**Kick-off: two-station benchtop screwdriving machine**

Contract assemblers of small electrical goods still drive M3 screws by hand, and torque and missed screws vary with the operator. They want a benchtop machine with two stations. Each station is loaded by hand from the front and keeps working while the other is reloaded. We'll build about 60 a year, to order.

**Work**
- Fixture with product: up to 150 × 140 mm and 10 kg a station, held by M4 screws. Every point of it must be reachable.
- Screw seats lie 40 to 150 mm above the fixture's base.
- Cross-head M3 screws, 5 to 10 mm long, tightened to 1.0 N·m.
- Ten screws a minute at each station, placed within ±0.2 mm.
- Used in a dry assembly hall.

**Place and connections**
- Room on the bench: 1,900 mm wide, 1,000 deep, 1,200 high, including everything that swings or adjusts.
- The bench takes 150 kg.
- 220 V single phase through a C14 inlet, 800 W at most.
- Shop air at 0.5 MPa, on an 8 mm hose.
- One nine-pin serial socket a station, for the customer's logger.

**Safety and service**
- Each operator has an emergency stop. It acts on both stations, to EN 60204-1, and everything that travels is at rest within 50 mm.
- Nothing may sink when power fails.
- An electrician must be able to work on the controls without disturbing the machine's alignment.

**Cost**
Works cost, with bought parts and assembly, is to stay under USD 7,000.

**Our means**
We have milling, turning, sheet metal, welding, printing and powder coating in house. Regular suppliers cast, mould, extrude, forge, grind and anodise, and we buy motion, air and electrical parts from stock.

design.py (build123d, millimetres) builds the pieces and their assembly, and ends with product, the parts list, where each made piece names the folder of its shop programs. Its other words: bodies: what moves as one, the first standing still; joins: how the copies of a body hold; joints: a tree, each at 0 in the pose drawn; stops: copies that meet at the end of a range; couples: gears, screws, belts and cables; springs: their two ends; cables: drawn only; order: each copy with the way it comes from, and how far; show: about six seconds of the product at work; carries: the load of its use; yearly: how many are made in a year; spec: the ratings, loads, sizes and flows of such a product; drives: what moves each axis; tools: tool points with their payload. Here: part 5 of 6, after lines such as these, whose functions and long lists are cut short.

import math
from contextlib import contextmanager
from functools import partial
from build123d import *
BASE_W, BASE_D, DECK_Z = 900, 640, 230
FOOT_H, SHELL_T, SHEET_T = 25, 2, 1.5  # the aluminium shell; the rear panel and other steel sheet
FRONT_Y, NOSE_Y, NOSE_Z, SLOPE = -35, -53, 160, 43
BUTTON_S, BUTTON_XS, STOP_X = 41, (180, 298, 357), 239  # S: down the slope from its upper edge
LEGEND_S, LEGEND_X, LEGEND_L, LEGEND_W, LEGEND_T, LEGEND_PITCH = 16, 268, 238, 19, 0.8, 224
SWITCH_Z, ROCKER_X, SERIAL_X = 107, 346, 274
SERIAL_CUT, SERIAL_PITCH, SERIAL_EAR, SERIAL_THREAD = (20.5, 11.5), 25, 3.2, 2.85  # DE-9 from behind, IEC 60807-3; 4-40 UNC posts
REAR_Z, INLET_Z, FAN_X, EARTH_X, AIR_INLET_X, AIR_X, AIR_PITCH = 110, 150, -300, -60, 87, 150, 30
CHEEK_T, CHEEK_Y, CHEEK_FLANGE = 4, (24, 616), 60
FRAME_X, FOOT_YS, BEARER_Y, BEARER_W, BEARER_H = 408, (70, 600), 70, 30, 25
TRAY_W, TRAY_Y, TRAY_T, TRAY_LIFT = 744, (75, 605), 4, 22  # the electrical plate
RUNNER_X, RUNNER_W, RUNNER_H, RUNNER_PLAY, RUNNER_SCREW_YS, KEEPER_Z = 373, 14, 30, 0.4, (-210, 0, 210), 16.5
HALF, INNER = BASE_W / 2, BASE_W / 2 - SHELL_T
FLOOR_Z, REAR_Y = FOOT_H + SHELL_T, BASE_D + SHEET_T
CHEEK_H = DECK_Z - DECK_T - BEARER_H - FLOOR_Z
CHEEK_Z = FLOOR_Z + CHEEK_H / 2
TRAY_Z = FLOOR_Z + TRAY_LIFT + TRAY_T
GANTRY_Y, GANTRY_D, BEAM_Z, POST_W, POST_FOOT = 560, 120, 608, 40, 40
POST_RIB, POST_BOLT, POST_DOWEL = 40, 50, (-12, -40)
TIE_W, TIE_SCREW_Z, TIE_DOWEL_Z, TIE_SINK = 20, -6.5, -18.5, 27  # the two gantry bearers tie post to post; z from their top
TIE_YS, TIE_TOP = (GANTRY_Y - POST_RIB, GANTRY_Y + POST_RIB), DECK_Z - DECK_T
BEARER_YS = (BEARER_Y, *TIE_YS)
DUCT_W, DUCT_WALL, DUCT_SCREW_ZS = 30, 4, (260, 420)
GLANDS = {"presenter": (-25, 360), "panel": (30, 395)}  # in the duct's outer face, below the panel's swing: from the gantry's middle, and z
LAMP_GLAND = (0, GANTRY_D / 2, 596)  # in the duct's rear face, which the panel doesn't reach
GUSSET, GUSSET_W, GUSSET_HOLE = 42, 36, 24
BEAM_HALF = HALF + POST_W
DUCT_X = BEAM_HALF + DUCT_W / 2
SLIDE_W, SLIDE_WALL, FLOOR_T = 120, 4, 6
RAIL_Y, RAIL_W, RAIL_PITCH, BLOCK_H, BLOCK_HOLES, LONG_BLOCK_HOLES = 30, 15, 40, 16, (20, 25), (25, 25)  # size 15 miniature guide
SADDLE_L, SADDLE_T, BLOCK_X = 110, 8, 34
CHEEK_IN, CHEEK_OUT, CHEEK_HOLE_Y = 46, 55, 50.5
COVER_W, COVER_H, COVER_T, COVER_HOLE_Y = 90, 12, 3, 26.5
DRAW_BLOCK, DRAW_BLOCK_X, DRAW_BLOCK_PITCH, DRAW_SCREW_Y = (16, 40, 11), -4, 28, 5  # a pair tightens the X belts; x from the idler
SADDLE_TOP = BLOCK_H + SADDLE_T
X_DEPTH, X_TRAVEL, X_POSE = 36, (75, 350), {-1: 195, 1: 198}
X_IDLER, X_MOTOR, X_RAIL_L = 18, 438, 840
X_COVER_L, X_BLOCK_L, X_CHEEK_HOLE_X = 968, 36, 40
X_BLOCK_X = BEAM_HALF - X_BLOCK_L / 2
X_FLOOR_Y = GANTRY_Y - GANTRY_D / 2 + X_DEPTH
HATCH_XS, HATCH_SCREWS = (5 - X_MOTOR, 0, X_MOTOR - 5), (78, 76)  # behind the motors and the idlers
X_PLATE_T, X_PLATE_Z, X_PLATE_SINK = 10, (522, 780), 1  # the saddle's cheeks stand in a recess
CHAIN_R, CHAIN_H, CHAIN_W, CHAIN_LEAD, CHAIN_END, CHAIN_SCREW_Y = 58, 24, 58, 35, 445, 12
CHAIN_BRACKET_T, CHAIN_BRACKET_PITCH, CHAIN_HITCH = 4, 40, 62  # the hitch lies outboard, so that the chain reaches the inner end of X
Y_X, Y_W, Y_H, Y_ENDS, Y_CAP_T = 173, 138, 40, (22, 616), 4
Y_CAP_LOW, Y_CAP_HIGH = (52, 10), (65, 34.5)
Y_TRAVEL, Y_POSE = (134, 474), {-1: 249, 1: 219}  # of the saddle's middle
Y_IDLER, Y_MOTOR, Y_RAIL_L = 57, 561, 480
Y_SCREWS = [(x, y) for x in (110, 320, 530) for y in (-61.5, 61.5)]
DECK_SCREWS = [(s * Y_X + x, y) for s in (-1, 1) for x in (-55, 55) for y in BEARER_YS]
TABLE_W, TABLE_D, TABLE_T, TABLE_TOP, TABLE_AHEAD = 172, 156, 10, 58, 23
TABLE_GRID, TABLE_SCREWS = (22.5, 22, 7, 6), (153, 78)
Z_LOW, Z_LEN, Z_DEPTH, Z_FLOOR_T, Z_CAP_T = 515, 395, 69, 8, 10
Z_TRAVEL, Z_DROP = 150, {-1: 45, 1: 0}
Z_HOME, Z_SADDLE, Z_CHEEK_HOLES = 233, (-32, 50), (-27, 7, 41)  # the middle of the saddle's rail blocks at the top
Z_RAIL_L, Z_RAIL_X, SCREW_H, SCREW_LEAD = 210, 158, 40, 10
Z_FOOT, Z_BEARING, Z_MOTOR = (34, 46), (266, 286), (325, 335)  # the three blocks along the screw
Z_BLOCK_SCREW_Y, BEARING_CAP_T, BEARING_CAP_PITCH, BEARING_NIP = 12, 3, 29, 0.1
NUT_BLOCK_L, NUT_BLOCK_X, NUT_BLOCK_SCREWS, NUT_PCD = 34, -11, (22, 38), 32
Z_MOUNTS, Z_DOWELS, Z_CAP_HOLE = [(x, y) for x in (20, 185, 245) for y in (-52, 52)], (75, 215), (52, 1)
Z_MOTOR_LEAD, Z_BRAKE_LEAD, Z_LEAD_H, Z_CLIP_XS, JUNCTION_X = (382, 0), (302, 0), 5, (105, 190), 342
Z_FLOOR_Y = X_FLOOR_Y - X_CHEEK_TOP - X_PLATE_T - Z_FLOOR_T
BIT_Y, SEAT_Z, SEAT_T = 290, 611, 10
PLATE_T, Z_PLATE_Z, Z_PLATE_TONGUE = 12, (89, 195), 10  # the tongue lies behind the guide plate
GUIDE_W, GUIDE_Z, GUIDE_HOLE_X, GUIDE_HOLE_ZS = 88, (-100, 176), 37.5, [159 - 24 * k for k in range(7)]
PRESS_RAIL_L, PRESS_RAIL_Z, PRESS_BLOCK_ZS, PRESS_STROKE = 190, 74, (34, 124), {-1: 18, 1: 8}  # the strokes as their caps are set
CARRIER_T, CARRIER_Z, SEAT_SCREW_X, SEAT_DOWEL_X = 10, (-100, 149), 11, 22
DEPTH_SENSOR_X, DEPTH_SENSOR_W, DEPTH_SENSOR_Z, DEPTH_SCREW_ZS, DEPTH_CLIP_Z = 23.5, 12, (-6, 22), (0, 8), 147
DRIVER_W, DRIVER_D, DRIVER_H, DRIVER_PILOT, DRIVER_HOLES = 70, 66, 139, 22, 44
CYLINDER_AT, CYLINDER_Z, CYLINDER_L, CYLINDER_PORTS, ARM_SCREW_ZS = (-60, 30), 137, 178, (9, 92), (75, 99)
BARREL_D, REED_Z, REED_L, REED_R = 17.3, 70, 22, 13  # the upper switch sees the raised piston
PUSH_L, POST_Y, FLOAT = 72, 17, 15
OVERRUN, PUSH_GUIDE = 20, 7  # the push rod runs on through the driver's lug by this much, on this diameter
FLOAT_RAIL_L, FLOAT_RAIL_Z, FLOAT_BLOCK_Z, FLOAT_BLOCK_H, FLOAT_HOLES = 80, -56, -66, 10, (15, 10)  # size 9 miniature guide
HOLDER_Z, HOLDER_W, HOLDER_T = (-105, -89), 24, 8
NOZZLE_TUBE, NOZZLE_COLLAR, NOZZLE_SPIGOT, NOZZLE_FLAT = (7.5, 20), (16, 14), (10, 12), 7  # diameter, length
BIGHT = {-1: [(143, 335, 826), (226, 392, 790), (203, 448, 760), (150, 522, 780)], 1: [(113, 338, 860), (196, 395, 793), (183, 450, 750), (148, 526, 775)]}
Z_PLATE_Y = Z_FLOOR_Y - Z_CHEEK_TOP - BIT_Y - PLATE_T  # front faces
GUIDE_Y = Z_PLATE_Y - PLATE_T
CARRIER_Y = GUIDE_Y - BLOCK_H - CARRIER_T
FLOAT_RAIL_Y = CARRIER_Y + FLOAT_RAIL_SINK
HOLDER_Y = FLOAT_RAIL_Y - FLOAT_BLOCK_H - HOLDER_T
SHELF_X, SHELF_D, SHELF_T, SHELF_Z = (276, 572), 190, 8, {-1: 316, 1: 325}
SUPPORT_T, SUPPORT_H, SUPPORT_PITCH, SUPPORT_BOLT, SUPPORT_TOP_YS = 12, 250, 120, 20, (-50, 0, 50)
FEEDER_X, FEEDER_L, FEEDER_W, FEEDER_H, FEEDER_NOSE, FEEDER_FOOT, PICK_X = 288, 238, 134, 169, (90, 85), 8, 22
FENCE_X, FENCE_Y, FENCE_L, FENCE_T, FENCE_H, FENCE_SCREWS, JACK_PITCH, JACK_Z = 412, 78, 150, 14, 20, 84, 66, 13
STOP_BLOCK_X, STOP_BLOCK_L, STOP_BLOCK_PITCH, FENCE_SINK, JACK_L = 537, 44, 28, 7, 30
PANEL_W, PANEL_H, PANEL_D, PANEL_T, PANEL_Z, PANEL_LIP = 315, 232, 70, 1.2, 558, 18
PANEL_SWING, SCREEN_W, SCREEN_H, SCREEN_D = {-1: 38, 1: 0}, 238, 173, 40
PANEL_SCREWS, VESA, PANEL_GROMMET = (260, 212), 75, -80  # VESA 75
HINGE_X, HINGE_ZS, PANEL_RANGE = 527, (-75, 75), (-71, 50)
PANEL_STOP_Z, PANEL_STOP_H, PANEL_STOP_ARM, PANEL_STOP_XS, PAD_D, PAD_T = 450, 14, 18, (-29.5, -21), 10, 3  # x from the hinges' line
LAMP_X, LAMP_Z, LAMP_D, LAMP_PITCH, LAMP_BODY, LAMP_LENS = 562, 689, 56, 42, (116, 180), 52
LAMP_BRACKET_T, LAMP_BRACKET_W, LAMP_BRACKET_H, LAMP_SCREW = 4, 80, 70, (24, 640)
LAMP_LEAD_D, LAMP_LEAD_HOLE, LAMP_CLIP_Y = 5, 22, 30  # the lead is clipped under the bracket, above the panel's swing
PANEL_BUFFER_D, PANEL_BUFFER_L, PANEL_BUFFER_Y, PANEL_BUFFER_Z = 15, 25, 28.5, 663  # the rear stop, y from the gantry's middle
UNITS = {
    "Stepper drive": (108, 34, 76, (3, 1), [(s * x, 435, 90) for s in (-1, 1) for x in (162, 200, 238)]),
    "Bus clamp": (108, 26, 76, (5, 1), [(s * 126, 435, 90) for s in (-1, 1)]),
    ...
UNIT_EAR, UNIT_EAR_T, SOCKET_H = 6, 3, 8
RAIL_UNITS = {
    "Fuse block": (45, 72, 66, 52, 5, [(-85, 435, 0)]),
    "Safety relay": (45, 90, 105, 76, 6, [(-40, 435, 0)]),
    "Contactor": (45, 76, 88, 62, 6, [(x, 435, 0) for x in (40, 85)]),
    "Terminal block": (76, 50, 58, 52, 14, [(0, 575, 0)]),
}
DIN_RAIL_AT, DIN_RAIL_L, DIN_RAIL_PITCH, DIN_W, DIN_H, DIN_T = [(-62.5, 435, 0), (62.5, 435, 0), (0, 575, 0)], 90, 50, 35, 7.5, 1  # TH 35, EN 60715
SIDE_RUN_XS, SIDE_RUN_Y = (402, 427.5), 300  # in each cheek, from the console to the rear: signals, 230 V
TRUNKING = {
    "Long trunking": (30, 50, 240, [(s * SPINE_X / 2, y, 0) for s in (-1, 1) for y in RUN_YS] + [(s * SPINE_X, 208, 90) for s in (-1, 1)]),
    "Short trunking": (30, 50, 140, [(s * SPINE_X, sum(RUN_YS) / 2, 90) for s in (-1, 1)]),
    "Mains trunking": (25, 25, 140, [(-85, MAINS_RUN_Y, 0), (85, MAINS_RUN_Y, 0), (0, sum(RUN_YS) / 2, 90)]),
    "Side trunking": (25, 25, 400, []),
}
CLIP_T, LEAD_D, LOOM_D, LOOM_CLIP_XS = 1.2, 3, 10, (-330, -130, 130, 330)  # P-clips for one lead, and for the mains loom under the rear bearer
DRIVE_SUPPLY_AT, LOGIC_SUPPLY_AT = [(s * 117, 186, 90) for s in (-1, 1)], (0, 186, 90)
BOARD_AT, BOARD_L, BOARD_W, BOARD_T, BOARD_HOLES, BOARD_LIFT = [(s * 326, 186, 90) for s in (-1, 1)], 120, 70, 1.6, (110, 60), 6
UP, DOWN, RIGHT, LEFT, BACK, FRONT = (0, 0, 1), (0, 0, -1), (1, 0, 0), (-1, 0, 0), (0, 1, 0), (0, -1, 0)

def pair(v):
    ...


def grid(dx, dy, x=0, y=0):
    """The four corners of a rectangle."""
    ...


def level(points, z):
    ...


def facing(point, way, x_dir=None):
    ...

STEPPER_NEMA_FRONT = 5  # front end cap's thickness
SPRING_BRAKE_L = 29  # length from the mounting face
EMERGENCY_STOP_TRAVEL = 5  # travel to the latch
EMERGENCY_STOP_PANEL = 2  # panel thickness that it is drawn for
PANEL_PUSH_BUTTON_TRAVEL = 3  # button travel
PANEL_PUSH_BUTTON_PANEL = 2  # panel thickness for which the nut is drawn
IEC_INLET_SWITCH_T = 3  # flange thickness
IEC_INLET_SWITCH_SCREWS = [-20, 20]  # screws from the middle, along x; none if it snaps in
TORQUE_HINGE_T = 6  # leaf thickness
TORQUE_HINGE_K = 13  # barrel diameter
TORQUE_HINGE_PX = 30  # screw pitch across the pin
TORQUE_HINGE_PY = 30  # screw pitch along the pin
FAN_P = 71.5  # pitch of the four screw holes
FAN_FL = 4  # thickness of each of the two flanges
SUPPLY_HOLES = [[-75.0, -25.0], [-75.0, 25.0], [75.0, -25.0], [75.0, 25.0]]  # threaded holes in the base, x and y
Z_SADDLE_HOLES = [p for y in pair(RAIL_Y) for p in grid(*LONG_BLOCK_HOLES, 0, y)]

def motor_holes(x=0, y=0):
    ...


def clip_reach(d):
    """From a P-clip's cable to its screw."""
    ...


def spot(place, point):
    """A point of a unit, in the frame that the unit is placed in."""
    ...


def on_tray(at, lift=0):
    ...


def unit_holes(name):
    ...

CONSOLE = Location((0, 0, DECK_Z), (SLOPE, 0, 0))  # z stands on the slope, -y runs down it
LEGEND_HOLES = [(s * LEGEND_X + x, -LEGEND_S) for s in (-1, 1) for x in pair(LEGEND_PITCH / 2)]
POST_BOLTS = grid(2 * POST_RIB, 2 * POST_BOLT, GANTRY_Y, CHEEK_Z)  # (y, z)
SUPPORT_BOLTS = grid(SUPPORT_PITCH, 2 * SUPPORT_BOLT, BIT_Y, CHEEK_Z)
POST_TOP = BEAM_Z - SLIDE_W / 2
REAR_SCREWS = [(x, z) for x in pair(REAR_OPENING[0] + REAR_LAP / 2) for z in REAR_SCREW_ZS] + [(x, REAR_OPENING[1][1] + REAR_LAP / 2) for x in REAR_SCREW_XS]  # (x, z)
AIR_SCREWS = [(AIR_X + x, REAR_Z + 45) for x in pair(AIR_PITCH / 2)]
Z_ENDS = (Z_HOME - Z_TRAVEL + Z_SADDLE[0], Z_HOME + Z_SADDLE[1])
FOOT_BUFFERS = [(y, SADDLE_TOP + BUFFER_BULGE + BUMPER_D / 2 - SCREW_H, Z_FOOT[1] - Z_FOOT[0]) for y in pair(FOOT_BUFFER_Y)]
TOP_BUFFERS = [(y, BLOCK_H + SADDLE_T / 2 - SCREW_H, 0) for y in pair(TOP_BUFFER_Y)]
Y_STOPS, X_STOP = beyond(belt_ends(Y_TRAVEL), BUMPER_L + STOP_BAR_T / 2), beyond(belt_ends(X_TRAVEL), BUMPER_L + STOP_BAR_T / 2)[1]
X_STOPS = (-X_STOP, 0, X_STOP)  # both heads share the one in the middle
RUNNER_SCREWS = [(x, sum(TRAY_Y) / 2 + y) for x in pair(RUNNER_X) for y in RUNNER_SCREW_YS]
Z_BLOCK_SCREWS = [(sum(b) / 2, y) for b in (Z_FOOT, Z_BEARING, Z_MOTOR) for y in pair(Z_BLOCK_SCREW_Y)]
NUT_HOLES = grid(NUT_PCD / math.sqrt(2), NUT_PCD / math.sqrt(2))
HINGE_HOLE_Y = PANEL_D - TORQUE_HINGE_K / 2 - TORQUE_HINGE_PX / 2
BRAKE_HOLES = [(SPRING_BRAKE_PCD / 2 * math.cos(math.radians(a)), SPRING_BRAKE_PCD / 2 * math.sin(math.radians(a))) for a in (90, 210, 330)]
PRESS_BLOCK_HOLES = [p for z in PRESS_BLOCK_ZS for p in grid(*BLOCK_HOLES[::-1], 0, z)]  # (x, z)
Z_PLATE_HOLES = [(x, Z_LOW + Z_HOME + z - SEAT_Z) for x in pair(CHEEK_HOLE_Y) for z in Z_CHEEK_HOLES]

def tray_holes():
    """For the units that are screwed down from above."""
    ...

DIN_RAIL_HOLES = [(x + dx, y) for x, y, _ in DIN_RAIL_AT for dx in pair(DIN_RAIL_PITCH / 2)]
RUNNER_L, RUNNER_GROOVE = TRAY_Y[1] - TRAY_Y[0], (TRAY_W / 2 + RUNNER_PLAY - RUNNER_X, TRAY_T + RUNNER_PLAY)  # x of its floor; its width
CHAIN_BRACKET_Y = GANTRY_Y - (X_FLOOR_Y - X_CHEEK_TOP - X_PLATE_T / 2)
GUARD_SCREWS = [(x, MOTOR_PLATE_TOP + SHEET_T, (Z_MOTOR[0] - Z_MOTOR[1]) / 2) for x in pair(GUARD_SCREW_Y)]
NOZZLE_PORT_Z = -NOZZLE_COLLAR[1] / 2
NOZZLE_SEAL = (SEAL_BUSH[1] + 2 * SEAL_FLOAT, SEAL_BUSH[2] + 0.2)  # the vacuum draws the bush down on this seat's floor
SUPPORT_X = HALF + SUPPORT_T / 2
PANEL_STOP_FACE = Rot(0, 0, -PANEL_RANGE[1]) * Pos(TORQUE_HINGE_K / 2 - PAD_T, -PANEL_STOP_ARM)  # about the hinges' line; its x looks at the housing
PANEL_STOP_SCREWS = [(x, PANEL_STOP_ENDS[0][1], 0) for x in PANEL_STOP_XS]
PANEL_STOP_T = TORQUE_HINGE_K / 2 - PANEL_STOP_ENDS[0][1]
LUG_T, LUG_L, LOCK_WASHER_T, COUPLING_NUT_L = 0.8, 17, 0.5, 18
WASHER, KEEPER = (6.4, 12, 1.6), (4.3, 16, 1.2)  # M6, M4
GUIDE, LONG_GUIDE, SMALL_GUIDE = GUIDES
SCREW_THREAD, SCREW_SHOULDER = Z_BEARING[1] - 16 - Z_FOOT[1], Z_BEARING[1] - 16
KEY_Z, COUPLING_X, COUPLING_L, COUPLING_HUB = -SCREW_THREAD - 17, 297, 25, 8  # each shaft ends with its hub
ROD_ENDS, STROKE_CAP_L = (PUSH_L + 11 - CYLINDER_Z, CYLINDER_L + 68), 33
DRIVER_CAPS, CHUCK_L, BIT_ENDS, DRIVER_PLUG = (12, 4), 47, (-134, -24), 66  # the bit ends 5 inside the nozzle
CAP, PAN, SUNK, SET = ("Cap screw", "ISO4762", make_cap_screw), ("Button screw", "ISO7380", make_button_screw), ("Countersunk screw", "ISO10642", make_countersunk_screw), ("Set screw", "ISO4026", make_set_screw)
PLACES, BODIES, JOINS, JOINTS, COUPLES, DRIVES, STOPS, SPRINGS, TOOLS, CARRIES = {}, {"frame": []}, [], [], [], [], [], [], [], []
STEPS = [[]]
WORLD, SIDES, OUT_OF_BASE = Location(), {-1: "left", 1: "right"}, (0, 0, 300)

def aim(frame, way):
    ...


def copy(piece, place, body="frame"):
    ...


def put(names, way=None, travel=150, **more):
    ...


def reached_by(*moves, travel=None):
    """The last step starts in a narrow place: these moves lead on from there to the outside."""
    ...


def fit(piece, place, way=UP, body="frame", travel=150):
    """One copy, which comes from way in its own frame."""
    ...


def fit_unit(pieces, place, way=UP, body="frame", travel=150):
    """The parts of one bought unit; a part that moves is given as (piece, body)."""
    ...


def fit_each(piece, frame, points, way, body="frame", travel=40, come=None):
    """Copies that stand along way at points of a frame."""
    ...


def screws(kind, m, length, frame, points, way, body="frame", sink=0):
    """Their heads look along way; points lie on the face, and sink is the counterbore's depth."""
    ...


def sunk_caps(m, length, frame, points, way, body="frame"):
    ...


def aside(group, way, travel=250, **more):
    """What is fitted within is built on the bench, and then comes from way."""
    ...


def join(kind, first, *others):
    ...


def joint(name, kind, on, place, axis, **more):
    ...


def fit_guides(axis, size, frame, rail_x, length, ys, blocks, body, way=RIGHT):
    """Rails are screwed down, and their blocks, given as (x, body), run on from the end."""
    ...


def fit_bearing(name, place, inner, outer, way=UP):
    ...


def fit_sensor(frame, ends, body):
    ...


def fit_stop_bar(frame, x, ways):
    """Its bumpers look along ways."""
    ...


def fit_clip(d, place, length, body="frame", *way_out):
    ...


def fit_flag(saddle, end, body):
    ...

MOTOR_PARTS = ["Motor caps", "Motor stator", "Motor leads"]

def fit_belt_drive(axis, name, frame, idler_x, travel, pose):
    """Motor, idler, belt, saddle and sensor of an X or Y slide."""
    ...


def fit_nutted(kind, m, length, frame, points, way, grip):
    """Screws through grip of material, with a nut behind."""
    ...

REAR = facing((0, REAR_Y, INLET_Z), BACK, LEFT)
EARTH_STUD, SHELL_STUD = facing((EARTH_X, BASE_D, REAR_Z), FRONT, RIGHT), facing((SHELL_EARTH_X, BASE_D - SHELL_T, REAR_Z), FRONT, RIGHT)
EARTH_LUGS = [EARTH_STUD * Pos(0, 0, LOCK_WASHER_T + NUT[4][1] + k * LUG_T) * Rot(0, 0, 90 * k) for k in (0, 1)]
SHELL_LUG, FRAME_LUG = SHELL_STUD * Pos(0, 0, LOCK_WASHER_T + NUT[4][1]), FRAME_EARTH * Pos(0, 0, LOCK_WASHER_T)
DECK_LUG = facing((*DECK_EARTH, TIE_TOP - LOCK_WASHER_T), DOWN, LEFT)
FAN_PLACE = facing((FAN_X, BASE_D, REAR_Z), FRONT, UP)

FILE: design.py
LOOM_Y, LOOM_Z = TIE_YS[1] + clip_reach(LOOM_D), TIE_TOP - BEARER_H - CLIP_T - LOOM_D / 2


def fit_earth_stud(stud, lugs, wall, *way_out):
    """The first nut holds the stud by itself, so that the lugs come off without loosening it."""
    screws(PAN, 4, 12, stud, [(0, 0, -wall)], DOWN)
    for piece, place in (("Lock washer", stud), ("Nut M4", stud * Pos(0, 0, LOCK_WASHER_T)), *[("Earth lug", lug) for lug in lugs], ("Nut M4", lugs[-1] * Pos(0, 0, LUG_T))):
        fit(piece, place, travel=50)
        if way_out:
            reached_by(*way_out)


def fit_earth_screw(lug):
    fit("Lock washer", lug * Pos(0, 0, -LOCK_WASHER_T))
    fit("Earth lug", lug)
    screws(PAN, 4, 6, lug, [(0, 0, LUG_T)], UP)


def fit_cheek(s):
    web, top = s * (INNER - CHEEK_T), FLOOR_Z + CHEEK_H
    with aside(f"{SIDES[s]} frame cheek", None, path=[[-s * 100, 0, 0], [0, 0, 300]]):
        cheek = fit("Frame cheek", Pos(s * INNER, 0, CHEEK_Z) * Rot(0, 90 - 90 * s, 0), None)
        for ys, z, way in ((FOOT_YS, FLOOR_Z + CHEEK_T, UP), (BEARER_YS, top - CHEEK_T, DOWN)):
            join("weld", cheek, *fit_each("Weld nut", WORLD, [(s * FRAME_X, y, z) for y in ys], way))
            reached_by((-s * 100, 0, 0))
        join("press", cheek, *fit_each("Clinch nut M6", WORLD, [(web, y, z) for y, z in SUPPORT_BOLTS], (-s, 0, 0), travel=100))


def fit_base():
    pan = fit("Base pan", WORLD, None)
    console = fit("Console", WORLD)
    sides = [fit(f"Side {SIDES[s]}", Pos(s * HALF, 0), (s, 0, 0)) for s in SIDES]
    join("weld", pan, console, *sides)  # TIG seams, ground flush
    join("weld", console, *sides)
    join("press", pan, *fit_each("Clinch nut M4", WORLD, [(x, BASE_D - SHELL_T, z) for x, z in REAR_SCREWS], FRONT, travel=60))
    reached_by(OUT_OF_BASE)
    fit_earth_stud(SHELL_STUD, [SHELL_LUG], SHELL_T, (60, 0, 0), OUT_OF_BASE)
    for s in SIDES:
        fit_cheek(s)
    fit_earth_screw(FRAME_LUG)
    for x in pair(FRAME_X):
        for y in FOOT_YS:
            fit_unit(["Foot stud", "Foot"], Pos(x, y, FOOT_H), DOWN)
    for s in SIDES:
        behind = (-s * 40, 120, 0), OUT_OF_BASE
        for x, job in zip(BUTTON_XS, ("start", "reset", "feed")):
            button, name = CONSOLE * Pos(s * x, -BUTTON_S), f"{SIDES[s]} {job} button"
            fit_unit(["Button body", ("Button", name)], button)
            fit("Button nut", button * Pos(0, 0, PANEL_PUSH_BUTTON_PANEL - SHELL_T), DOWN, travel=45)
            reached_by(*behind)
            joint(name, "slide", "frame", button, DOWN, range=[0, PANEL_PUSH_BUTTON_TRAVEL])
        stop, name = CONSOLE * Pos(s * STOP_X, -BUTTON_S), f"{SIDES[s]} stop button"
        fit_unit(["Stop body", ("Stop head", name)], stop)
        for piece, lift in (("Stop nut", EMERGENCY_STOP_PANEL - SHELL_T), ("Stop contacts", 0)):
            fit(piece, stop * Pos(0, 0, lift), DOWN, travel=45)
            reached_by(*behind)
        joint(name, "slide", "frame", stop, DOWN, range=[0, EMERGENCY_STOP_TRAVEL])
        fit("Legend plate", CONSOLE * Pos(s * LEGEND_X, -LEGEND_S))
        join("snap", pan, fit_unit(["Rocker housing", "Rocker"], facing((s * ROCKER_X, FRONT_Y, SWITCH_Z), FRONT, RIGHT))[0])
        serial = facing((s * SERIAL_X, FRONT_Y, SWITCH_Z), FRONT, RIGHT)
        fit("Serial socket", serial * Pos(0, 0, -SHELL_T), DOWN, travel=40)
        reached_by((0, 60, -30), (0, 40, 0), OUT_OF_BASE)
        fit_each("Jack post", serial, [(x, 0, 0) for x in pair(SERIAL_PITCH / 2)], UP)
    fit_nutted(PAN, 3, 6, CONSOLE, level(LEGEND_HOLES, LEGEND_T), UP, LEGEND_T + SHELL_T)


def fit_rear_panel():
    with aside("rear panel", BACK):
        panel = fit("Rear panel", WORLD, None)
        fit_unit(["Inlet", "Inlet rocker"], REAR)
        fit_nutted(SUNK, 3, 10, REAR, [(x, 0, IEC_INLET_SWITCH_T + 0.16) for x in IEC_INLET_SWITCH_SCREWS], UP, IEC_INLET_SWITCH_T + 0.16 + SHEET_T)
        fit_earth_stud(EARTH_STUD, EARTH_LUGS, SHEET_T)
        fit_unit(["Fan frame", "Fan rotor", "Fan leads"], FAN_PLACE)
        screws(PAN, 4, 10, FAN_PLACE, level(grid(FAN_P, FAN_P), -SHEET_T), DOWN)
        for y in pair(FAN_P / 2):
            fit_each("Nut M4", FAN_PLACE, [(x, y, FAN_FL) for x in pair(FAN_P / 2)], UP, travel=8)
            reached_by(aim(FAN_PLACE, (0, y / 2, 0)), (0, -50, 0))
        fit("Air unit", Pos(AIR_X, REAR_Y, REAR_Z), BACK)
        screws(PAN, 4, 8, WORLD, [(x, BASE_D, z) for x, z in AIR_SCREWS], FRONT)
        join("snap", panel, fit("Grommet", facing((AIR_INLET_X, REAR_Y, REAR_Z), BACK)))
    screws(PAN, 4, 6, WORLD, [(x, REAR_Y, z) for x, z in REAR_SCREWS], BACK)


def runner_place(s):
    return Pos(s * RUNNER_X, sum(TRAY_Y) / 2, FLOOR_Z) * Rot(0, 0, 90 - 90 * s)


def keeper_place(s, end):
    """end is -1 at the front and 1 at the rear."""
    return facing((s * RUNNER_X, sum(TRAY_Y) / 2 + end * RUNNER_L / 2, FLOOR_Z + KEEPER_Z), (0, end, 0))


def fit_runners():
    for s in SIDES:
        with aside(f"{SIDES[s]} runner", UP, 300):
            fit("Runner", runner_place(s), None)
            fit("Keeper washer", keeper_place(s, -1))
            screws(PAN, 4, 12, keeper_place(s, -1), [(0, 0, KEEPER[2])], UP)
    screws(PAN, 4, 12, WORLD, level(RUNNER_SCREWS, FOOT_H), DOWN)
    for s in SIDES:
        for x in SIDE_RUN_XS:
            join("glue", f"Frame cheek-{(s + 3) // 2}", fit("Side trunking", Location((s * x, SIDE_RUN_Y, FLOOR_Z + CHEEK_T), (0, 0, 90)), travel=60))
            reached_by((-s * 100, 0, 0), OUT_OF_BASE)


def fit_posts():
    """The posts are dowelled and screwed to the gantry bearers first; the bolts through the cheeks then only hold them."""
    bearers = put([copy("Gantry bearer", Pos(0, y, TIE_TOP)) for y in TIE_YS], RIGHT, BASE_W + 50)
    for s in SIDES:
        post = Pos(s * (HALF + POST_W / 2), GANTRY_Y) * Rot(0, 0, 90 - 90 * s)
        with aside(f"{SIDES[s]} post", (s, 0, 0)):
            upright = fit("Post", post, None)
            join("press", upright, *fit_each("Dowel", post, [(*POST_DOWEL, POST_TOP - 8)], UP))
            join("press", upright, *fit_each("Dowel", post, [(7 - POST_W / 2, y, TIE_TOP + TIE_DOWEL_Z) for y in pair(POST_RIB)], LEFT))
        screws(CAP, 6, 25, post, [(POST_W / 2, y, TIE_TOP + TIE_SCREW_Z) for y in pair(POST_RIB)], RIGHT, sink=TIE_SINK)
        screws(CAP, 8, 20, WORLD, [(s * (INNER - CHEEK_T), y, z) for y, z in POST_BOLTS], (-s, 0, 0))
        reached_by((0, 0, 8), (-s * 60, 0, 0), (0, -POST_RIB, 0), OUT_OF_BASE, travel=30)
    fit("Bearer", Pos(0, BEARER_Y, TIE_TOP))
    sunk_caps(8, 30, WORLD, [(x, y, TIE_TOP) for x in pair(FRAME_X) for y in BEARER_YS], UP)
    for bearer, y in zip(bearers, TIE_YS):
        join("press", bearer, *fit_each("Long dowel", WORLD, [(x, y, TIE_TOP - 6) for x in pair(Y_X)], UP))
    for x in LOOM_CLIP_XS:
        fit_clip(LOOM_D, facing((x, LOOM_Y, TIE_TOP - BEARER_H), DOWN, FRONT), 10, "frame", (0, -45, 0), OUT_OF_BASE)


def fit_electrics():
    with aside("electrical plate", BACK, 620):
        plate = fit("Electrical plate", Pos(0, 0, TRAY_Z), None)
        for name, at in (*[("Drive supply", at) for at in DRIVE_SUPPLY_AT], ("Logic supply", LOGIC_SUPPLY_AT)):
            fit(name, on_tray(at))
            fit_each("Lock washer", on_tray(at), level(SUPPLY_HOLES, -TRAY_T), DOWN)  # they bond the plate to the earthed cases
            screws(PAN, 4, 8, on_tray(at), level(SUPPLY_HOLES, -TRAY_T - LOCK_WASHER_T), DOWN)
        put([copy(name, on_tray(at)) for name in UNITS for at in UNITS[name][4]], UP)
        screws(PAN, 4, 8, WORLD, level(tray_holes(), TRAY_Z + UNIT_EAR_T), UP)
        rails = dict(zip(DIN_RAIL_AT, put([copy("DIN rail", on_tray(at)) for at in DIN_RAIL_AT], UP)))
        screws(PAN, 4, 6, WORLD, level(DIN_RAIL_HOLES, TRAY_Z + DIN_T), UP)
        for name in RAIL_UNITS:
            for at in RAIL_UNITS[name][5]:
                join("snap", rails[min(rails, key=partial(math.dist, at))], fit(name, on_tray(at)))
        for at in BOARD_AT:
            fit_each("Board spacer", on_tray(at), level(grid(*BOARD_HOLES), 0), UP)
            fit("Interface board", on_tray(at, BOARD_LIFT))
            screws(PAN, 3, 12, on_tray(at, BOARD_LIFT), level(grid(*BOARD_HOLES), BOARD_T), UP)
        join("glue", plate, *put([copy(name, on_tray(at)) for name in TRUNKING for at in TRUNKING[name][3]], UP))
    for s in SIDES:
        fit("Keeper washer", keeper_place(s, 1), travel=15)
        reached_by((-s * 20, 0, 30), (0, 100, 0))
        screws(PAN, 4, 12, keeper_place(s, 1), [(0, 0, KEEPER[2])], UP)
        reached_by((0, 100, 0))


def fit_deck():
    with aside("deck", UP):
        fit("Deck", Pos(0, 0, DECK_Z), None)
        fit_earth_screw(DECK_LUG)
    screws(SUNK, 6, 20, WORLD, level(DECK_SCREWS, DECK_Z), UP)


def y_frame(s):
    return facing((s * Y_X, 0, DECK_Z + FLOOR_T), UP, BACK)


def fit_y_slide(s):
    frame, name, pose = y_frame(s), f"{SIDES[s]} Y", Y_POSE[s]
    with aside(f"{name} slide", UP):
        fit("Y bed", frame, None)
        fit_guides("Y", GUIDE, frame, sum(Y_TRAVEL) / 2, Y_RAIL_L, pair(RAIL_Y), [(pose + x, name) for x in pair(BLOCK_X)], "frame")
        fit_belt_drive("Y", name, frame, Y_IDLER, Y_TRAVEL, pose)
        for x, way in zip(Y_STOPS, (RIGHT, LEFT)):
            fit_stop_bar(frame, x, [way])
    screws(CAP, 4, 12, frame, level(Y_SCREWS, 0), UP)
    fit("Y cover", frame)
    for y, way, x_dir in ((Y_ENDS[0], FRONT, RIGHT), (Y_ENDS[1], BACK, LEFT)):
        cap = facing((s * Y_X, y, DECK_Z), way, x_dir)
        fit("Y cap", cap, travel=40)
        screws(PAN, 4, 12, cap, [(x, Y_CAP_LOW[1], Y_CAP_T) for x in pair(Y_CAP_LOW[0])], UP)
        screws(SUNK, 3, 10, cap, [(x, Y_CAP_HIGH[1], Y_CAP_T) for x in pair(Y_CAP_HIGH[0])], UP)
    table = Pos(s * Y_X, pose - TABLE_AHEAD, DECK_Z + TABLE_TOP)
    CARRIES.append({"on": [fit("Table", table, UP, name)], "newtons": 100})
    sunk_caps(5, 16, table, level(grid(*TABLE_SCREWS, 0, TABLE_AHEAD), 0), UP, name)
    TOOLS.append({"on": CARRIES[-1]["on"][0], "at": list(table.position), "payload_kg": 10})


def x_frame(s):
    return facing((0, X_FLOOR_Y, BEAM_Z), FRONT, (s, 0, 0))


def fit_beam():
    frame, rear = x_frame(1), X_DEPTH - GANTRY_D
    fit("Beam", frame, BACK)
    screws(CAP, 8, 16, WORLD, level(grid(BASE_W + POST_W, 2 * POST_RIB, 0, GANTRY_Y), POST_TOP + SLIDE_WALL), UP)
    for s in SIDES:
        gusset = Pos(s * HALF, GANTRY_Y - POST_RIB, POST_TOP) * Rot(0, 0, 90 - 90 * s)
        fit("Gusset", gusset, (-0.7, 0, -0.7), travel=60)
        screws(CAP, 6, 16, gusset, [(-GUSSET_HOLE, 0, -5)], DOWN)
        reached_by((0, -100, 0), travel=50)
        fit("Nut M6", gusset * Pos(-GUSSET_HOLE, 0, SLIDE_WALL), UP, travel=20)
        reached_by((0, -100, 0))
        screws(CAP, 6, 16, gusset, [(-5, 0, -GUSSET_HOLE)], LEFT)
        reached_by((0, -100, 0), travel=50)
    blocks = [(s * X_POSE[s] + x, f"{SIDES[s]} X") for s in SIDES for x in pair(BLOCK_X)]
    fit_guides("X", GUIDE, frame, 0, X_RAIL_L, pair(RAIL_Y), blocks, "frame")
    with aside("draw blocks", BACK):
        for s in SIDES:
            fit("Draw block", x_frame(s) * Pos(X_IDLER + DRAW_BLOCK_X, 0, -FLOOR_T), RIGHT)
        for s in SIDES:
            screws(CAP, 4, 40, x_frame(s), [(X_IDLER + DRAW_BLOCK_X + DRAW_BLOCK[0] / 2, DRAW_SCREW_Y, -FLOOR_T - DRAW_BLOCK[2] / 2)], RIGHT)
    for s in SIDES:
        fit_belt_drive("X", f"{SIDES[s]} X", x_frame(s), X_IDLER, X_TRAVEL, X_POSE[s])
    for x, ways in zip(X_STOPS, ([RIGHT], [LEFT, RIGHT], [LEFT])):
        fit_stop_bar(frame, x, ways)
    for x in HATCH_XS:
        hatch = frame * facing((x, 0, rear), DOWN, RIGHT)
        fit("Motor hatch", hatch)
        screws(PAN, 3, 5, hatch, level(grid(*HATCH_SCREWS), SHELL_T), UP)
    for s in SIDES:
        end, top = frame * Pos(s * X_BLOCK_X, 0), X_DEPTH + COVER_H - COVER_T
        fit("Beam end", end)
        screws(CAP, 5, 25, end, [(0, y, top) for y in pair(10)], UP, sink=top - 20)
        duct, out = Pos(s * DUCT_X, GANTRY_Y), (s, 0, 0)
        hollow = fit(f"Duct {SIDES[s]}", duct, out)
        join("glue", hollow, fit("Edge guard", Pos(s * (BEAM_HALF + DUCT_WALL), GANTRY_Y, BEAM_Z + SLIDE_W / 2) * Rot(0, 0, 90 - 90 * s)))
        screws(CAP, 6, 16, duct, [(s * (DUCT_WALL - DUCT_W / 2), y, z) for y in pair(POST_RIB) for z in DUCT_SCREW_ZS], out)
        fit_each("Gland", duct, [(s * DUCT_W / 2, *p) for p in GLANDS.values()], out)
        fit_each("Gland", duct, [LAMP_GLAND], BACK)
    fit("X cover", frame * Pos(0, 0, X_DEPTH))  # the belts are tightened from behind; to reach the rails it slides out sideways, once one panel is off
    screws(PAN, 4, 10, frame, level(grid(2 * X_BLOCK_X, 2 * COVER_HOLE_Y), X_DEPTH + COVER_H), UP)


def z_frame(s):
    return facing((s * X_POSE[s], Z_FLOOR_Y, Z_LOW), FRONT, UP)


def on_screw(s, x):
    return z_frame(s) * facing((x, 0, SCREW_H), RIGHT, BACK)


def brake_place(s):
    return z_frame(s) * facing((Z_FOOT[0], 0, SCREW_H), LEFT, UP)


def z_motor_place(s):
    return z_frame(s) * facing((Z_MOTOR[1], 0, SCREW_H), LEFT, FRONT)

def fit_z_slide(s):
    frame, carriage, name, rotor = z_frame(s), f"{SIDES[s]} X", f"{SIDES[s]} Z", f"{SIDES[s]} Z screw"
    pose = Z_HOME - Z_DROP[s]
    saddle, plate = frame * Pos(pose, 0), frame * Pos(0, 0, -Z_FLOOR_T)
    nut, shoulder = on_screw(s, pose + NUT_BLOCK_X + NUT_BLOCK_L / 2), on_screw(s, SCREW_SHOULDER)
    x_plate = fit("X plate", plate, UP, carriage)
    sunk_caps(4, 16, plate, level(grid(2 * CHEEK_HOLE_Y, 2 * X_CHEEK_HOLE_X, BEAM_Z - Z_LOW), 0), UP, carriage)
    join("press", x_plate, *fit_each("Dowel", plate, [(x, 0, -6) for x in Z_DOWELS], UP, carriage))
    with aside(f"{name} slide", FRONT):
        fit("Z body", frame, None, carriage)
        fit_guides("Z", LONG_GUIDE, frame, Z_RAIL_X, Z_RAIL_L, pair(RAIL_Y), [(pose, name)], carriage)
        fit_sensor(frame, Z_ENDS, carriage)
        for x in Z_CLIP_XS:
            fit_clip(LEAD_D, frame * Pos(x, 0) * Rot(0, 0, 90), 8, carriage)
        with aside(f"{name} saddle", FRONT):
            fit("Z saddle", saddle, None, name)
            fit_flag(saddle, Z_SADDLE[1], name)
        if not Z_DROP[s]:  # at the top, the flag stands in its sensor
            STEPS[-1][-1] = {"put": [f"@{name} saddle"], "path": [[0, 0, -12], [0, -150, 0]]}
        sunk_caps(3, 8, saddle, level(Z_SADDLE_HOLES, SADDLE_TOP), UP, name)
        with aside(f"{name} screw with its blocks", FRONT, aside={part: [0, 0, -60] for part in BODIES[name]}):  # the saddle is run down to let the blocks' feet in
            screw, ball_nut = put([copy("Ball screw", shoulder, rotor), copy("Ball nut", nut, name)])
            fit("Nut block", nut * Pos(0, 0, -NUT_BLOCK_L), DOWN, name, 300)
            screws(CAP, 4, 20, nut, level(NUT_HOLES, 10), UP, name)
            with aside(f"{name} fixed bearing", UP):
                fit("Z bearing block", on_screw(s, Z_BEARING[0]), None, carriage)
                fit_each("Buffer", on_screw(s, Z_BEARING[0]), TOP_BUFFERS, DOWN, carriage)
                for z in (0, 8):
                    fit_bearing("Thrust bearing", shoulder * Pos(0, 0, z), rotor, carriage)
                cap = on_screw(s, Z_BEARING[1])
                fit("Bearing cap", cap, UP, carriage)
                screws(CAP, 3, 10, cap, level(grid(BEARING_CAP_PITCH, BEARING_CAP_PITCH), BEARING_CAP_T), UP, carriage)
            fit("Lock nut", cap, UP, rotor)
            join("press", screw, fit_bearing("Foot bearing", on_screw(s, Z_FOOT[1] - 7), rotor, carriage, DOWN)[0])
            fit("Z foot block", on_screw(s, Z_FOOT[0]), DOWN, carriage)
            fit_each("Buffer", on_screw(s, Z_FOOT[0]), FOOT_BUFFERS, UP, carriage)
            fit("Key", shoulder * Pos(2.8, 0, KEY_Z), RIGHT, rotor, 30)
            fit_unit(["Brake body", "Brake plate", "Brake leads", ("Brake rotor", rotor)], brake_place(s), UP, carriage)
            screws(CAP, 3, 35, brake_place(s), level(BRAKE_HOLES, SPRING_BRAKE_L), UP, carriage)
            coupling = on_screw(s, COUPLING_X)
            fit("Coupling", coupling, UP, rotor)
            with aside(f"{name} motor on its plate", UP):
                fit("Z motor plate", on_screw(s, Z_MOTOR[0]), None, carriage)
                motor = fit_unit([*MOTOR_PARTS, ("Motor shaft", rotor)], z_motor_place(s), DOWN, carriage)
                screws(CAP, 5, 12, z_motor_place(s), level(motor_holes(), -STEPPER_NEMA_FRONT), DOWN, carriage)
        sunk_caps(4, 12, frame, level(Z_BLOCK_SCREWS, -Z_FLOOR_T), DOWN, carriage)
        sunk_caps(4, 35, saddle, level(grid(*NUT_BLOCK_SCREWS, NUT_BLOCK_X), 2 * SCREW_H - SADDLE_TOP), UP, name)
        screws(SET, 4, 6, coupling, [(0, 9.5, z) for z in (4.5, COUPLING_L - 4.5)], BACK, rotor)
        guard = on_screw(s, Z_MOTOR[1])
        fit("Coupling guard", guard, BACK, carriage)
        screws(PAN, 3, 6, guard, GUARD_SCREWS, BACK, carriage)
        for x, way, x_dir in ((0, LEFT, FRONT), (Z_LEN, RIGHT, BACK)):
            cap = frame * facing((x, 0, 0), way, x_dir)
            fit("Z cap", cap, UP, carriage)
            sunk_caps(4, 16, cap, [(u, Z_CAP_HOLE[1], Z_CAP_T) for u in pair(Z_CAP_HOLE[0])], UP, carriage)
        fit("Z cover", frame * Pos(Z_LEN / 2, 0, Z_DEPTH), UP, carriage)
        screws(PAN, 4, 10, frame, level(grid(Z_LEN + Z_CAP_T, 2 * COVER_HOLE_Y, Z_LEN / 2), Z_DEPTH + COVER_H), UP, carriage)
    sunk_caps(5, 12, plate, level(Z_MOUNTS, -X_PLATE_T), DOWN, carriage)
    joint(name, "slide", carriage, saddle * Pos(0, 0, BLOCK_H), RIGHT, range=[Z_DROP[s] - Z_TRAVEL, Z_DROP[s]])  # over the presenter, the controller stops it at the pick height
    joint(rotor, "hinge", carriage, shoulder, UP)
    COUPLES.append({"follows": rotor, "drive": name, "ratio": -360 / SCREW_LEAD, "between": [screw, ball_nut], "unit": True})
    DRIVES.append({"joint": name, "by": [motor[0], motor[-1]], "rated": 225, "peak": 340, "speed": 300, "brake": True})  # a third and half of 1.2 N m, at 90 %


def junction_place(s):
    """Behind the Z body; its sockets count outward from the machine's middle."""
    return facing((s * X_POSE[s], Z_FLOOR_Y + Z_FLOOR_T, Z_LOW + JUNCTION_X), BACK, (s, 0, 0))


def fit_chain(s):
    carriage, turn, top = f"{SIDES[s]} X", Rot(0, 0, 90 + 90 * s), BEAM_Z + SLIDE_W / 2
    run, bracket = Pos(s * CHAIN_END, GANTRY_Y, top) * turn, Pos(s * X_POSE[s], GANTRY_Y, X_PLATE_Z[1])
    fit("Chain run", run)
    screws(PAN, 4, 6, run, [(10, y, 2) for y in pair(CHAIN_SCREW_Y)], UP)
    fit("Chain bracket", bracket * Pos(0, 0, CHAIN_BRACKET_T * (s < 0)) * Rot(0, 90 - 90 * s, 0), (0, 0, s), carriage)
    screws(CAP, 4, 12, bracket, [(x, -CHAIN_BRACKET_Y, CHAIN_BRACKET_T) for x in pair(CHAIN_BRACKET_PITCH / 2)], UP, carriage)
    fit("Chain loop", Pos(s * (X_POSE[s] - CHAIN_LEAD), GANTRY_Y, top + CHAIN_H / 2 + CHAIN_R) * turn, RIGHT, carriage, 60)
    screws(PAN, 4, 6, bracket, [(s * CHAIN_HITCH, y, CHAIN_BRACKET_T + 2) for y in pair(CHAIN_SCREW_Y)], UP, carriage)
    fit("Head junction", junction_place(s), UP, carriage)
    screws(PAN, 4, 8, junction_place(s), level(unit_holes("Head junction"), UNIT_EAR_T), UP, carriage)


def head_frame(s):
    return Pos(s * X_POSE[s], BIT_Y, SEAT_Z - Z_DROP[s])


def nozzle_place(s):
    """The vacuum port looks to the front on the left head, and to the left on the right head."""
    return head_frame(s) * Pos(0, 0, HOLDER_Z[0]) * Rot(0, 0, -90 if s < 0 else 180)


def elbow_places(s):
    """Nozzle, lower and upper cylinder port; the tubes leave upward, but the upper port's outward."""
    cylinder = head_frame(s) * Pos(*CYLINDER_AT, CYLINDER_Z)
    return (nozzle_place(s) * facing((NOZZLE_FLAT, 0, NOZZLE_PORT_Z), RIGHT, (0, 0.35, 1)),
            cylinder * facing((-9.2, 0, CYLINDER_PORTS[0]), LEFT, UP), cylinder * facing((0, -9.2, CYLINDER_PORTS[1]), FRONT, (s, 0, 0.6) if s > 0 else LEFT))


def reed_places(s):
    """The switches for the raised and for the lowered piston, on the cylinder's outer side."""
    return [head_frame(s) * Pos(*CYLINDER_AT, CYLINDER_Z + REED_Z - drop) * Rot(0, 0, 90 - s * turn) for drop, turn in ((0, 135), (PRESS_STROKE[s], 45))]


def bight_places(s):
    """Along the bundle, from the head toward the chain; z runs along it."""
    points = [Vector(s * (X_POSE[s] + x), y, z) for x, y, z in BIGHT[s]]
    ways = [(b - a).normalized() for a, b in zip(points, points[1:])]
    normal = ways[0].cross(ways[1]) * s
    return [facing(p, a + b, normal.cross(a + b)) for p, a, b in zip(points, ways[:1] + ways, ways + ways[-1:])]


def fit_head(s):
    head, slide = head_frame(s), f"{SIDES[s]} Z"
    press, carrier, spindle, nose = (f"{SIDES[s]} {n}" for n in ("press", "carrier", "spindle", "nozzle"))
    lug, cylinder = head * Pos(*CYLINDER_AT), head * Pos(*CYLINDER_AT, CYLINDER_Z)
    fit("Z plate", head, FRONT, slide)
    sunk_caps(4, 16, head, [(x, Z_PLATE_Y, z) for x, z in Z_PLATE_HOLES], FRONT, slide)
    with aside(f"{press} guide", FRONT):
        fit("Guide plate", head, None, slide)
        fit_guides("Press", GUIDE, head * facing((0, GUIDE_Y, 0), FRONT, UP), PRESS_RAIL_Z, PRESS_RAIL_L, [0], [(z, carrier) for z in PRESS_BLOCK_ZS], slide)
        fit("Depth sensor", head * Pos(DEPTH_SENSOR_X, GUIDE_Y), FRONT, slide)
        screws(PAN, 3, 20, head, [(DEPTH_SENSOR_X, GUIDE_Y - DEPTH_SENSOR_W, z) for z in DEPTH_SCREW_ZS], FRONT, slide)
        fit_clip(LEAD_D, head * facing((DEPTH_SENSOR_X, GUIDE_Y, DEPTH_CLIP_Z), FRONT, RIGHT), 8, slide)
        fit("Cylinder arm", head, LEFT, slide)
        screws(CAP, 4, 40, head, [(CYLINDER_AT[0] - 14, GUIDE_Y + PLATE_T / 2, z) for z in ARM_SCREW_ZS], LEFT, slide)
    sunk_caps(5, 16, head, [(x, GUIDE_Y, z) for x in pair(GUIDE_HOLE_X) for z in GUIDE_HOLE_ZS[:3]], FRONT, slide)
    with aside(f"{carrier} with its seat", FRONT):
        fit("Carrier", head, None, carrier)
        fit_guides("Float", SMALL_GUIDE, head * facing((0, FLOAT_RAIL_Y, 0), FRONT, UP), FLOAT_RAIL_Z, FLOAT_RAIL_L, [0], [(FLOAT_BLOCK_Z, nose)], carrier, LEFT)
        with aside(f"{carrier} seat", FRONT):
            seat = fit("Driver seat", head, None, carrier)
            join("press", seat, *fit_each("Dowel", head, [(x, CARRIER_Y - 7, -SEAT_T / 2) for x in pair(SEAT_DOWEL_X)], BACK, carrier))
        sunk_caps(4, 16, head, [(x, CARRIER_Y + CARRIER_T, -SEAT_T / 2) for x in pair(SEAT_SCREW_X)], BACK, carrier)
    sunk_caps(3, 10, head, [(x, CARRIER_Y, z) for x, z in PRESS_BLOCK_HOLES], FRONT, carrier)
    cushion = fit("Press spring", lug, FRONT, carrier)
    push_rod = fit("Push rod", lug * Pos(0, 0, -SEAT_T), UP, press, 250)
    fit("Washer M6", lug * Pos(0, 0, PUSH_L), UP, press, 20)
    fit("Coupling nut", lug * Pos(0, 0, PUSH_L + WASHER[2]), UP, press, 20)
    lifter = fit("Lock nut M6", lug * facing((0, 0, -SEAT_T), DOWN), UP, press, 30)
    fit("Nut M6", lug * Pos(0, 0, PUSH_L + WASHER[2] + COUPLING_NUT_L), FRONT, press)  # locks the coupling nut
    fit("Nose nut", cylinder * Pos(0, 0, -15), FRONT, slide)
    barrel, rod = copy("Cylinder", cylinder, slide), copy("Cylinder rod", cylinder, press)
    put([barrel, rod, copy("Stroke cap", cylinder * Pos(0, 0, CYLINDER_L + PRESS_STROKE[s]), press)], UP)
    fit("Nut M6", cylinder * Pos(0, 0, CYLINDER_L + PRESS_STROKE[s] + STROKE_CAP_L), UP, press)  # locks the cap
    for place in reed_places(s):
        switch = fit("Reed switch", place, RIGHT, slide, 5)
        reached_by((0, 0, 300))
        join("clamp", put([copy("Switch band", place, slide)], in_place="threaded")[0], barrel, switch)
    vacuum, *ports = elbow_places(s)
    for port in ports:
        fit("Elbow 6", port, UP, slide, 30)
    driver = fit_unit(["Driver case", "Driver ends", "Driver socket", ("Driver spindle", spindle), ("Bit", spindle)], head, UP, carrier, 400)
    sunk_caps(4, 12, head, level(grid(DRIVER_HOLES, DRIVER_HOLES), -SEAT_T), DOWN, carrier)
    with aside(f"{nose} in its holder", DOWN, 60):
        holder = fit("Nozzle holder", head, None, nose)
        with aside(f"{nose} with its seal", DOWN):
            fit("Nozzle", nozzle_place(s), None, nose)
            fit("Nozzle seal", nozzle_place(s) * Pos(0, 0, NOZZLE_SPIGOT[1] - NOZZLE_SEAL[1]), UP, nose)
            fit("Elbow 8", vacuum, UP, nose)
        screws(SET, 4, 6, head, [(NOZZLE_SPIGOT[0] / 2 + 5.98, 0, HOLDER_Z[0] + NOZZLE_SPIGOT[1] / 2)], RIGHT, nose)
    screws(CAP, 3, 8, head, [(x, HOLDER_Y, z) for x, z in grid(*FLOAT_HOLES, 0, FLOAT_BLOCK_Z)], FRONT, nose, 2.5)
    spring = fit("Float spring", head * Pos(0, POST_Y, HOLDER_Z[1]), RIGHT, nose)
    fit("Spring post", head * Pos(0, POST_Y, HOLDER_Z[0]), DOWN, carrier, 110)
    stop = fit("Lock nut M4", head * facing((0, POST_Y, HOLDER_Z[0]), DOWN), UP, carrier, 30)
    put([copy("Cable tie", place, body) for place, body in zip(bight_places(s)[1:], (slide, f"{SIDES[s]} X"))], in_place="tied")
    joint(press, "slide", slide, cylinder, DOWN, range=[0, PRESS_STROKE[s]])  # the cap sets any stroke up to 28; the range is the one now set
    joint(carrier, "slide", press, lug, UP, range=[0, OVERRUN])  # it hangs on the push rod, and runs on the guide plate's rail
    joint(spindle, "hinge", carrier, head, DOWN)
    joint(nose, "slide", carrier, head * Pos(0, HOLDER_Y + HOLDER_T, FLOAT_BLOCK_Z), UP, range=[0, FLOAT])
    STOPS.extend([{"joint": nose, "at": 0, "between": [holder, stop]}, {"joint": nose, "at": FLOAT, "between": [holder, seat]}])
    STOPS.extend([{"joint": carrier, "at": 0, "between": [seat, lifter]}, {"joint": carrier, "at": OVERRUN, "between": [seat, push_rod]}])
    SPRINGS.append({"copy": cushion, "from": [carrier, spot(lug, (0, 0, 0))], "to": [press, spot(lug, (0, 0, PUSH_L))]})
    SPRINGS.append({"copy": spring, "from": [nose, spot(head, (0, POST_Y, HOLDER_Z[1]))], "to": [carrier, spot(head, (0, POST_Y, -SEAT_T))]})
    DRIVES.append({"joint": press, "by": [barrel, rod], "rated": 60, "peak": 86, "speed": 150})  # at 3.5 and 5 bar
    DRIVES.append({"joint": spindle, "by": [driver[0], driver[3]], "rated": 1.2, "peak": 2.5, "speed": 6000})
    TOOLS.append({"on": driver[4], "at": spot(head, (0, 0, BIT_ENDS[0])), "payload_kg": 0.01})  # one screw


def shelf_frame(s):
    return Pos(0, BIT_Y, SHELF_Z[s]) * Rot(0, 0, 90 - 90 * s)


def fit_presenter(s):
    shelf = shelf_frame(s)
    fit("Shelf support", shelf * Pos(SUPPORT_X, 0, -SHELF_T), RIGHT)
    fit_each("Washer M6", WORLD, [(s * (HALF + SUPPORT_T), y, z) for y, z in SUPPORT_BOLTS], (s, 0, 0))
    screws(CAP, 6, 25, WORLD, [(s * (HALF + SUPPORT_T + WASHER[2]), y, z) for y, z in SUPPORT_BOLTS], (s, 0, 0))
    plate = fit("Shelf", shelf)
    screws(SUNK, 6, 20, shelf, [(SUPPORT_X, y, 0) for y in SUPPORT_TOP_YS], UP)
    holders = [("Fence", shelf * Pos(FENCE_X, -FENCE_Y), FENCE_SCREWS, pair(JACK_PITCH / 2)), ("Fence", shelf * Pos(FENCE_X, FENCE_Y) * Rot(0, 0, 180), FENCE_SCREWS, pair(JACK_PITCH / 2)),
               ("Stop block", shelf * Pos(STOP_BLOCK_X, 0) * Rot(0, 0, 90), STOP_BLOCK_PITCH, (0,))]
    for piece, place, pitch, _ in holders:
        fit(piece, place)
        screws(CAP, 4, 20, place, [(x, 0, FENCE_H) for x in pair(pitch / 2)], UP, sink=FENCE_SINK)
    join("rests", fit_unit(["Presenter", "Presenter lid", "Presenter separator", "Presenter fittings"], shelf * Pos(FEEDER_X, 0))[3], plate)  # four wing screws then pinch it, and a fifth stops it
    for _, place, _, jacks in holders:
        fit_each("Nut M4", place, [(x, -FENCE_T / 2, JACK_Z) for x in jacks], FRONT)
        fit_each("Wing screw", place, [(x, FENCE_Y - FEEDER_W / 2 - JACK_L, JACK_Z) for x in jacks], FRONT)


def panel_frames(s):
    """The hinges' line, upside down on the left, and the housing as it is swung."""
    line = Pos(s * HINGE_X, GANTRY_Y - GANTRY_D / 2 - TORQUE_HINGE_K / 2, PANEL_Z) * Rot(0, 90 - 90 * s, 0)
    return line, line * Rot(0, 0, -PANEL_SWING[s]) * Pos(TORQUE_HINGE_K / 2, TORQUE_HINGE_K / 2 - PANEL_D, 0)


def fit_panel(s):
    name, (line, housing), k = f"{SIDES[s]} panel", panel_frames(s), TORQUE_HINGE_K / 2
    leaves = [line * facing((0, k, z), FRONT, RIGHT) for z in HINGE_ZS]
    swung = [leaf * Pos(0, 0, k) * Rot(0, -90 - PANEL_SWING[s], 0) * Pos(0, 0, -k) for leaf in leaves]
    back = housing * facing((PANEL_W / 2, PANEL_D, 0), BACK, RIGHT)
    seat = TORQUE_HINGE_T + 0.3  # the screws' heads stand a little proud
    stop = line * Pos(0, 0, s * (PANEL_STOP_Z - PANEL_Z))
    with aside(f"{name} stop", None, path=[[0, -40, 0], [s * 400, 0, 0]]):
        arm = fit("Panel stop", stop, None)
        pad = fit("Pad", stop * PANEL_STOP_FACE * facing((0, 0, 0), LEFT), DOWN)
        join("glue", arm, pad)
    screws(CAP, 3, 12, stop, PANEL_STOP_SCREWS, FRONT, sink=PANEL_STOP_T - 5)
    with aside(name, UP, 400):
        box = fit("Panel housing", housing, None, name)
        join("weld", box, fit("Hinge strip", housing * facing((PANEL_T, HINGE_HOLE_Y, 0), RIGHT, DOWN), BACK, name))
        for z in pair(PANEL_SCREWS[1] / 2):
            join("press", box, *fit_each("Clinch nut M3", housing, [(PANEL_W / 2 + x, PANEL_D - PANEL_T, z) for x in pair(PANEL_SCREWS[0] / 2)], FRONT, name, 10))
            reached_by(aim(housing, (0, 0, -z / 2)), aim(housing, (0, 100, 0)))
        for hand, turn, leaf, moved in zip(("Left", "Right"), (WORLD, Rot(0, 0, 180)), leaves, swung):  # one of each hand, so that the panel can't lift off
            hinge = put([copy(f"{hand} hinge fixed leaf", leaf * turn), copy(f"{hand} hinge pin", leaf * turn), copy(f"{hand} hinge moving leaf", moved * turn, name)], aim(moved, UP))
            screws(SUNK, 5, 12, moved, [(TORQUE_HINGE_PX / 2, y, seat) for y in pair(TORQUE_HINGE_PY / 2)], UP, name)
            reached_by(aim(moved, (100, 0, 0)), travel=13)
        with aside(f"{name} screen", aim(back, UP)):
            join("snap", fit("Panel back", back, None, name), fit("Grommet", back * Pos(PANEL_GROMMET, 0, SHEET_T), UP, name))
            fit_each("Panel spacer", back, level(grid(VESA, VESA), 0), DOWN, name)
            join("glue", *fit_unit(["Touch panel", "Display"], housing * Pos(PANEL_W / 2, 0), FRONT, name))  # the glass is bonded
            screws(PAN, 4, 40, back, level(grid(VESA, VESA), SHEET_T), UP, name)
        screws(PAN, 3, 5, back, level(grid(*PANEL_SCREWS), SHEET_T), UP, name)
    for leaf in leaves:
        screws(SUNK, 5, 16, leaf, [(-TORQUE_HINGE_PX / 2, y, seat) for y in pair(TORQUE_HINGE_PY / 2)], UP)
        reached_by(aim(leaf, (-2.4, 0, 2.5)), (-s * 40, -20, 0), (0, 0, 400), travel=13.3)
    joint(name, "hinge", "frame", line, DOWN, range=[end - PANEL_SWING[s] for end in PANEL_RANGE], holds_by=[hinge[0], hinge[2]])
    STOPS.append({"joint": name, "at": PANEL_RANGE[1] - PANEL_SWING[s], "between": [box, pad]})


def fit_lamp(s):
    place = Pos(s * LAMP_X, GANTRY_Y, LAMP_Z) * Rot(0, 0, 90 - 90 * s)
    leg, panel = BEAM_HALF + DUCT_W - LAMP_X + LAMP_BRACKET_T, f"{SIDES[s]} panel"
    fit("Lamp bracket", place, RIGHT)
    screws(CAP, 5, 12, place, [(leg, y, LAMP_SCREW[1] - LAMP_Z) for y in pair(LAMP_SCREW[0])], RIGHT)
    buffer = fit("Panel buffer", place * facing((leg, s * PANEL_BUFFER_Y, PANEL_BUFFER_Z - LAMP_Z), RIGHT), travel=40)
    back = next(name for name in BODIES[panel] if name.startswith("Panel back"))
    STOPS.append({"joint": panel, "at": PANEL_RANGE[0] - PANEL_SWING[s], "between": [back, buffer]})
    lenses = [copy(f"{colour} lens", place * Pos(0, 0, LAMP_BODY[1] + k * LAMP_LENS)) for k, colour in enumerate(("Green", "Amber", "Red"))]
    put([copy("Lamp body", place), *lenses], UP)
    screws(PAN, 4, 12, place, level(grid(LAMP_PITCH, LAMP_PITCH), 7), UP)
    fit_clip(LAMP_LEAD_D, place * facing((0, s * LAMP_CLIP_Y, -LAMP_BRACKET_T), DOWN, RIGHT), 6)


fit_base()
fit_runners()
fit_posts()
fit_electrics()
fit_rear_panel()
fit_deck()
for side in SIDES:
    fit_y_slide(side)
fit_beam()
for stage in (fit_z_slide, fit_chain, fit_head, fit_presenter, fit_panel, fit_lamp):
    for side in SIDES:
        stage(side)


# ================================================================ Cables and tubes; only the loops over the heads show
# 220 V, 4 A: fused inlet with switch -> terminal block -> logic supply, and -> each station's rocker -> its drive supply. No other unit has mains on it.
# Earth: inlet -> stud on the rear panel -> terminal block -> shell, frame, deck and each of the three supplies; it passes no switch.
# 48 V, 7.3 A a station: drive supply -> both contactors in series -> bus clamp, whose soft start spares the contacts and which burns the braking energy above 54 V
#   -> three 80 V stepper drives (4.2 A each, 0.75 mm2 leads to the 2.8 A motors) and the driver controller (150 W; one cable has phases and encoder).
# 24 V, 5 A of 14.6 A: logic supply -> fuse block -> motion controllers, interface boards and safety relay, and through both contactors -> brakes and press valves.
# Motion controller: step and direction to its three drives; start and torque to the driver controller; inputs from the safety relay, three home sensors, three buttons,
#   two cylinder switches, depth sensor, vacuum switch and pressure switch; 24 V and serial line to the touch panel, and on the left to the fan; outputs to the interface board,
#   whose MOSFETs switch Z brake, press valve, ejector and three lamps, and which feeds the presenter. X and Y move only while the cylinder is up and the air is over 3.5 bar.
#   The depth sensor switches when the driver has sunk to its taught height: torque before that is a proud screw.
#   The Z drive's ready output has a lead to it, and the brake is freed only while that output is on: the brake closes when the rocker cuts the station's 48 V.
# Stop, category 1 of EN 60204-1: both buttons, two channels each -> safety relay. Its instant contacts reach both controllers' quick-stop inputs: they brake X, Y and Z
#   (X and Y from 500 mm/s in 0.11 s and 28 mm), drop the press valves and stay stopped until reset and start are pressed. Its delayed contacts open both contactors after 0.3 s:
#   drives, brakes and press valves lose their feed. The contactors' mirror contacts lie in its feedback loop, so that one that has welded blocks the reset.
#   Each controller passes its reset button on to the relay's monitored reset input.
# Air, 5 bar: filter regulator -> manifold -> pressure switch, -> press valves -> cylinders, and -> ejectors -> nozzles.
# Service: every line from the frame ends within 130 of the rear opening, in a plug strip, the terminal block's plug or a push-in port. Each head's leads end in its junction.
CABLES = []
BLACK, LIVE, GREY_LEAD, BLUE, YELLOW, EARTH, RED = "black rubber", "brown plastic", "grey plastic", "#1c6fd0 plastic", "#f0a010 plastic", "#9bbf1e plastic", "red plastic"
BEND = 3.4  # radius, in diameters
WAY_X, CHAIN_Z = 400, BEAM_Z + SLIDE_W / 2 + CHAIN_H / 2
HEAD_ROW, FIXED_ROW = (BEAM_HALF + 11, CHEEK_Z + 4), (BEAM_HALF + 18.5, CHEEK_Z - 10)  # x in the duct, z in the way to it
GLAND_ROW, GLAND_NOSE = (BEAM_HALF + 9, CHEEK_Z - 10), BEAM_HALF + DUCT_W + 22
LANES = {"vacuum": -17, "down": -9.5, "up": -3, "driver": 4.5, "Z motor": 11.5, "head": 17.5,
         "X sensor": 14.5, "X motor": 19.5, "lamp": 24.5, **{line: y for line, (y, _) in GLANDS.items()}}  # from the gantry's middle
# A plug strip's sockets, from the outer end: the front row for the plate's wiring, the other two for the frame's
STRIP_ROWS = (("driver", "presenter", "lamp", "brake", "Z motor", "X motor", "Y motor", "signals", "stop"),
              ("X motor", "Y sensor", "Z motor", "driver", "head", "X sensor", "panel", "Y motor", "lamp"),
              ("stop", "feed", "reset", "start", "serial", "presenter", "fan"))
BUNDLE = {"vacuum": (4, 0), "driver": (-4, 0), "down": (0, 5.75), "up": (0, -5.75), "raised": (4.5, 5.5), "lowered": (-4.5, 5.5), "depth": (-4.5, -5.5)}  # across the bight
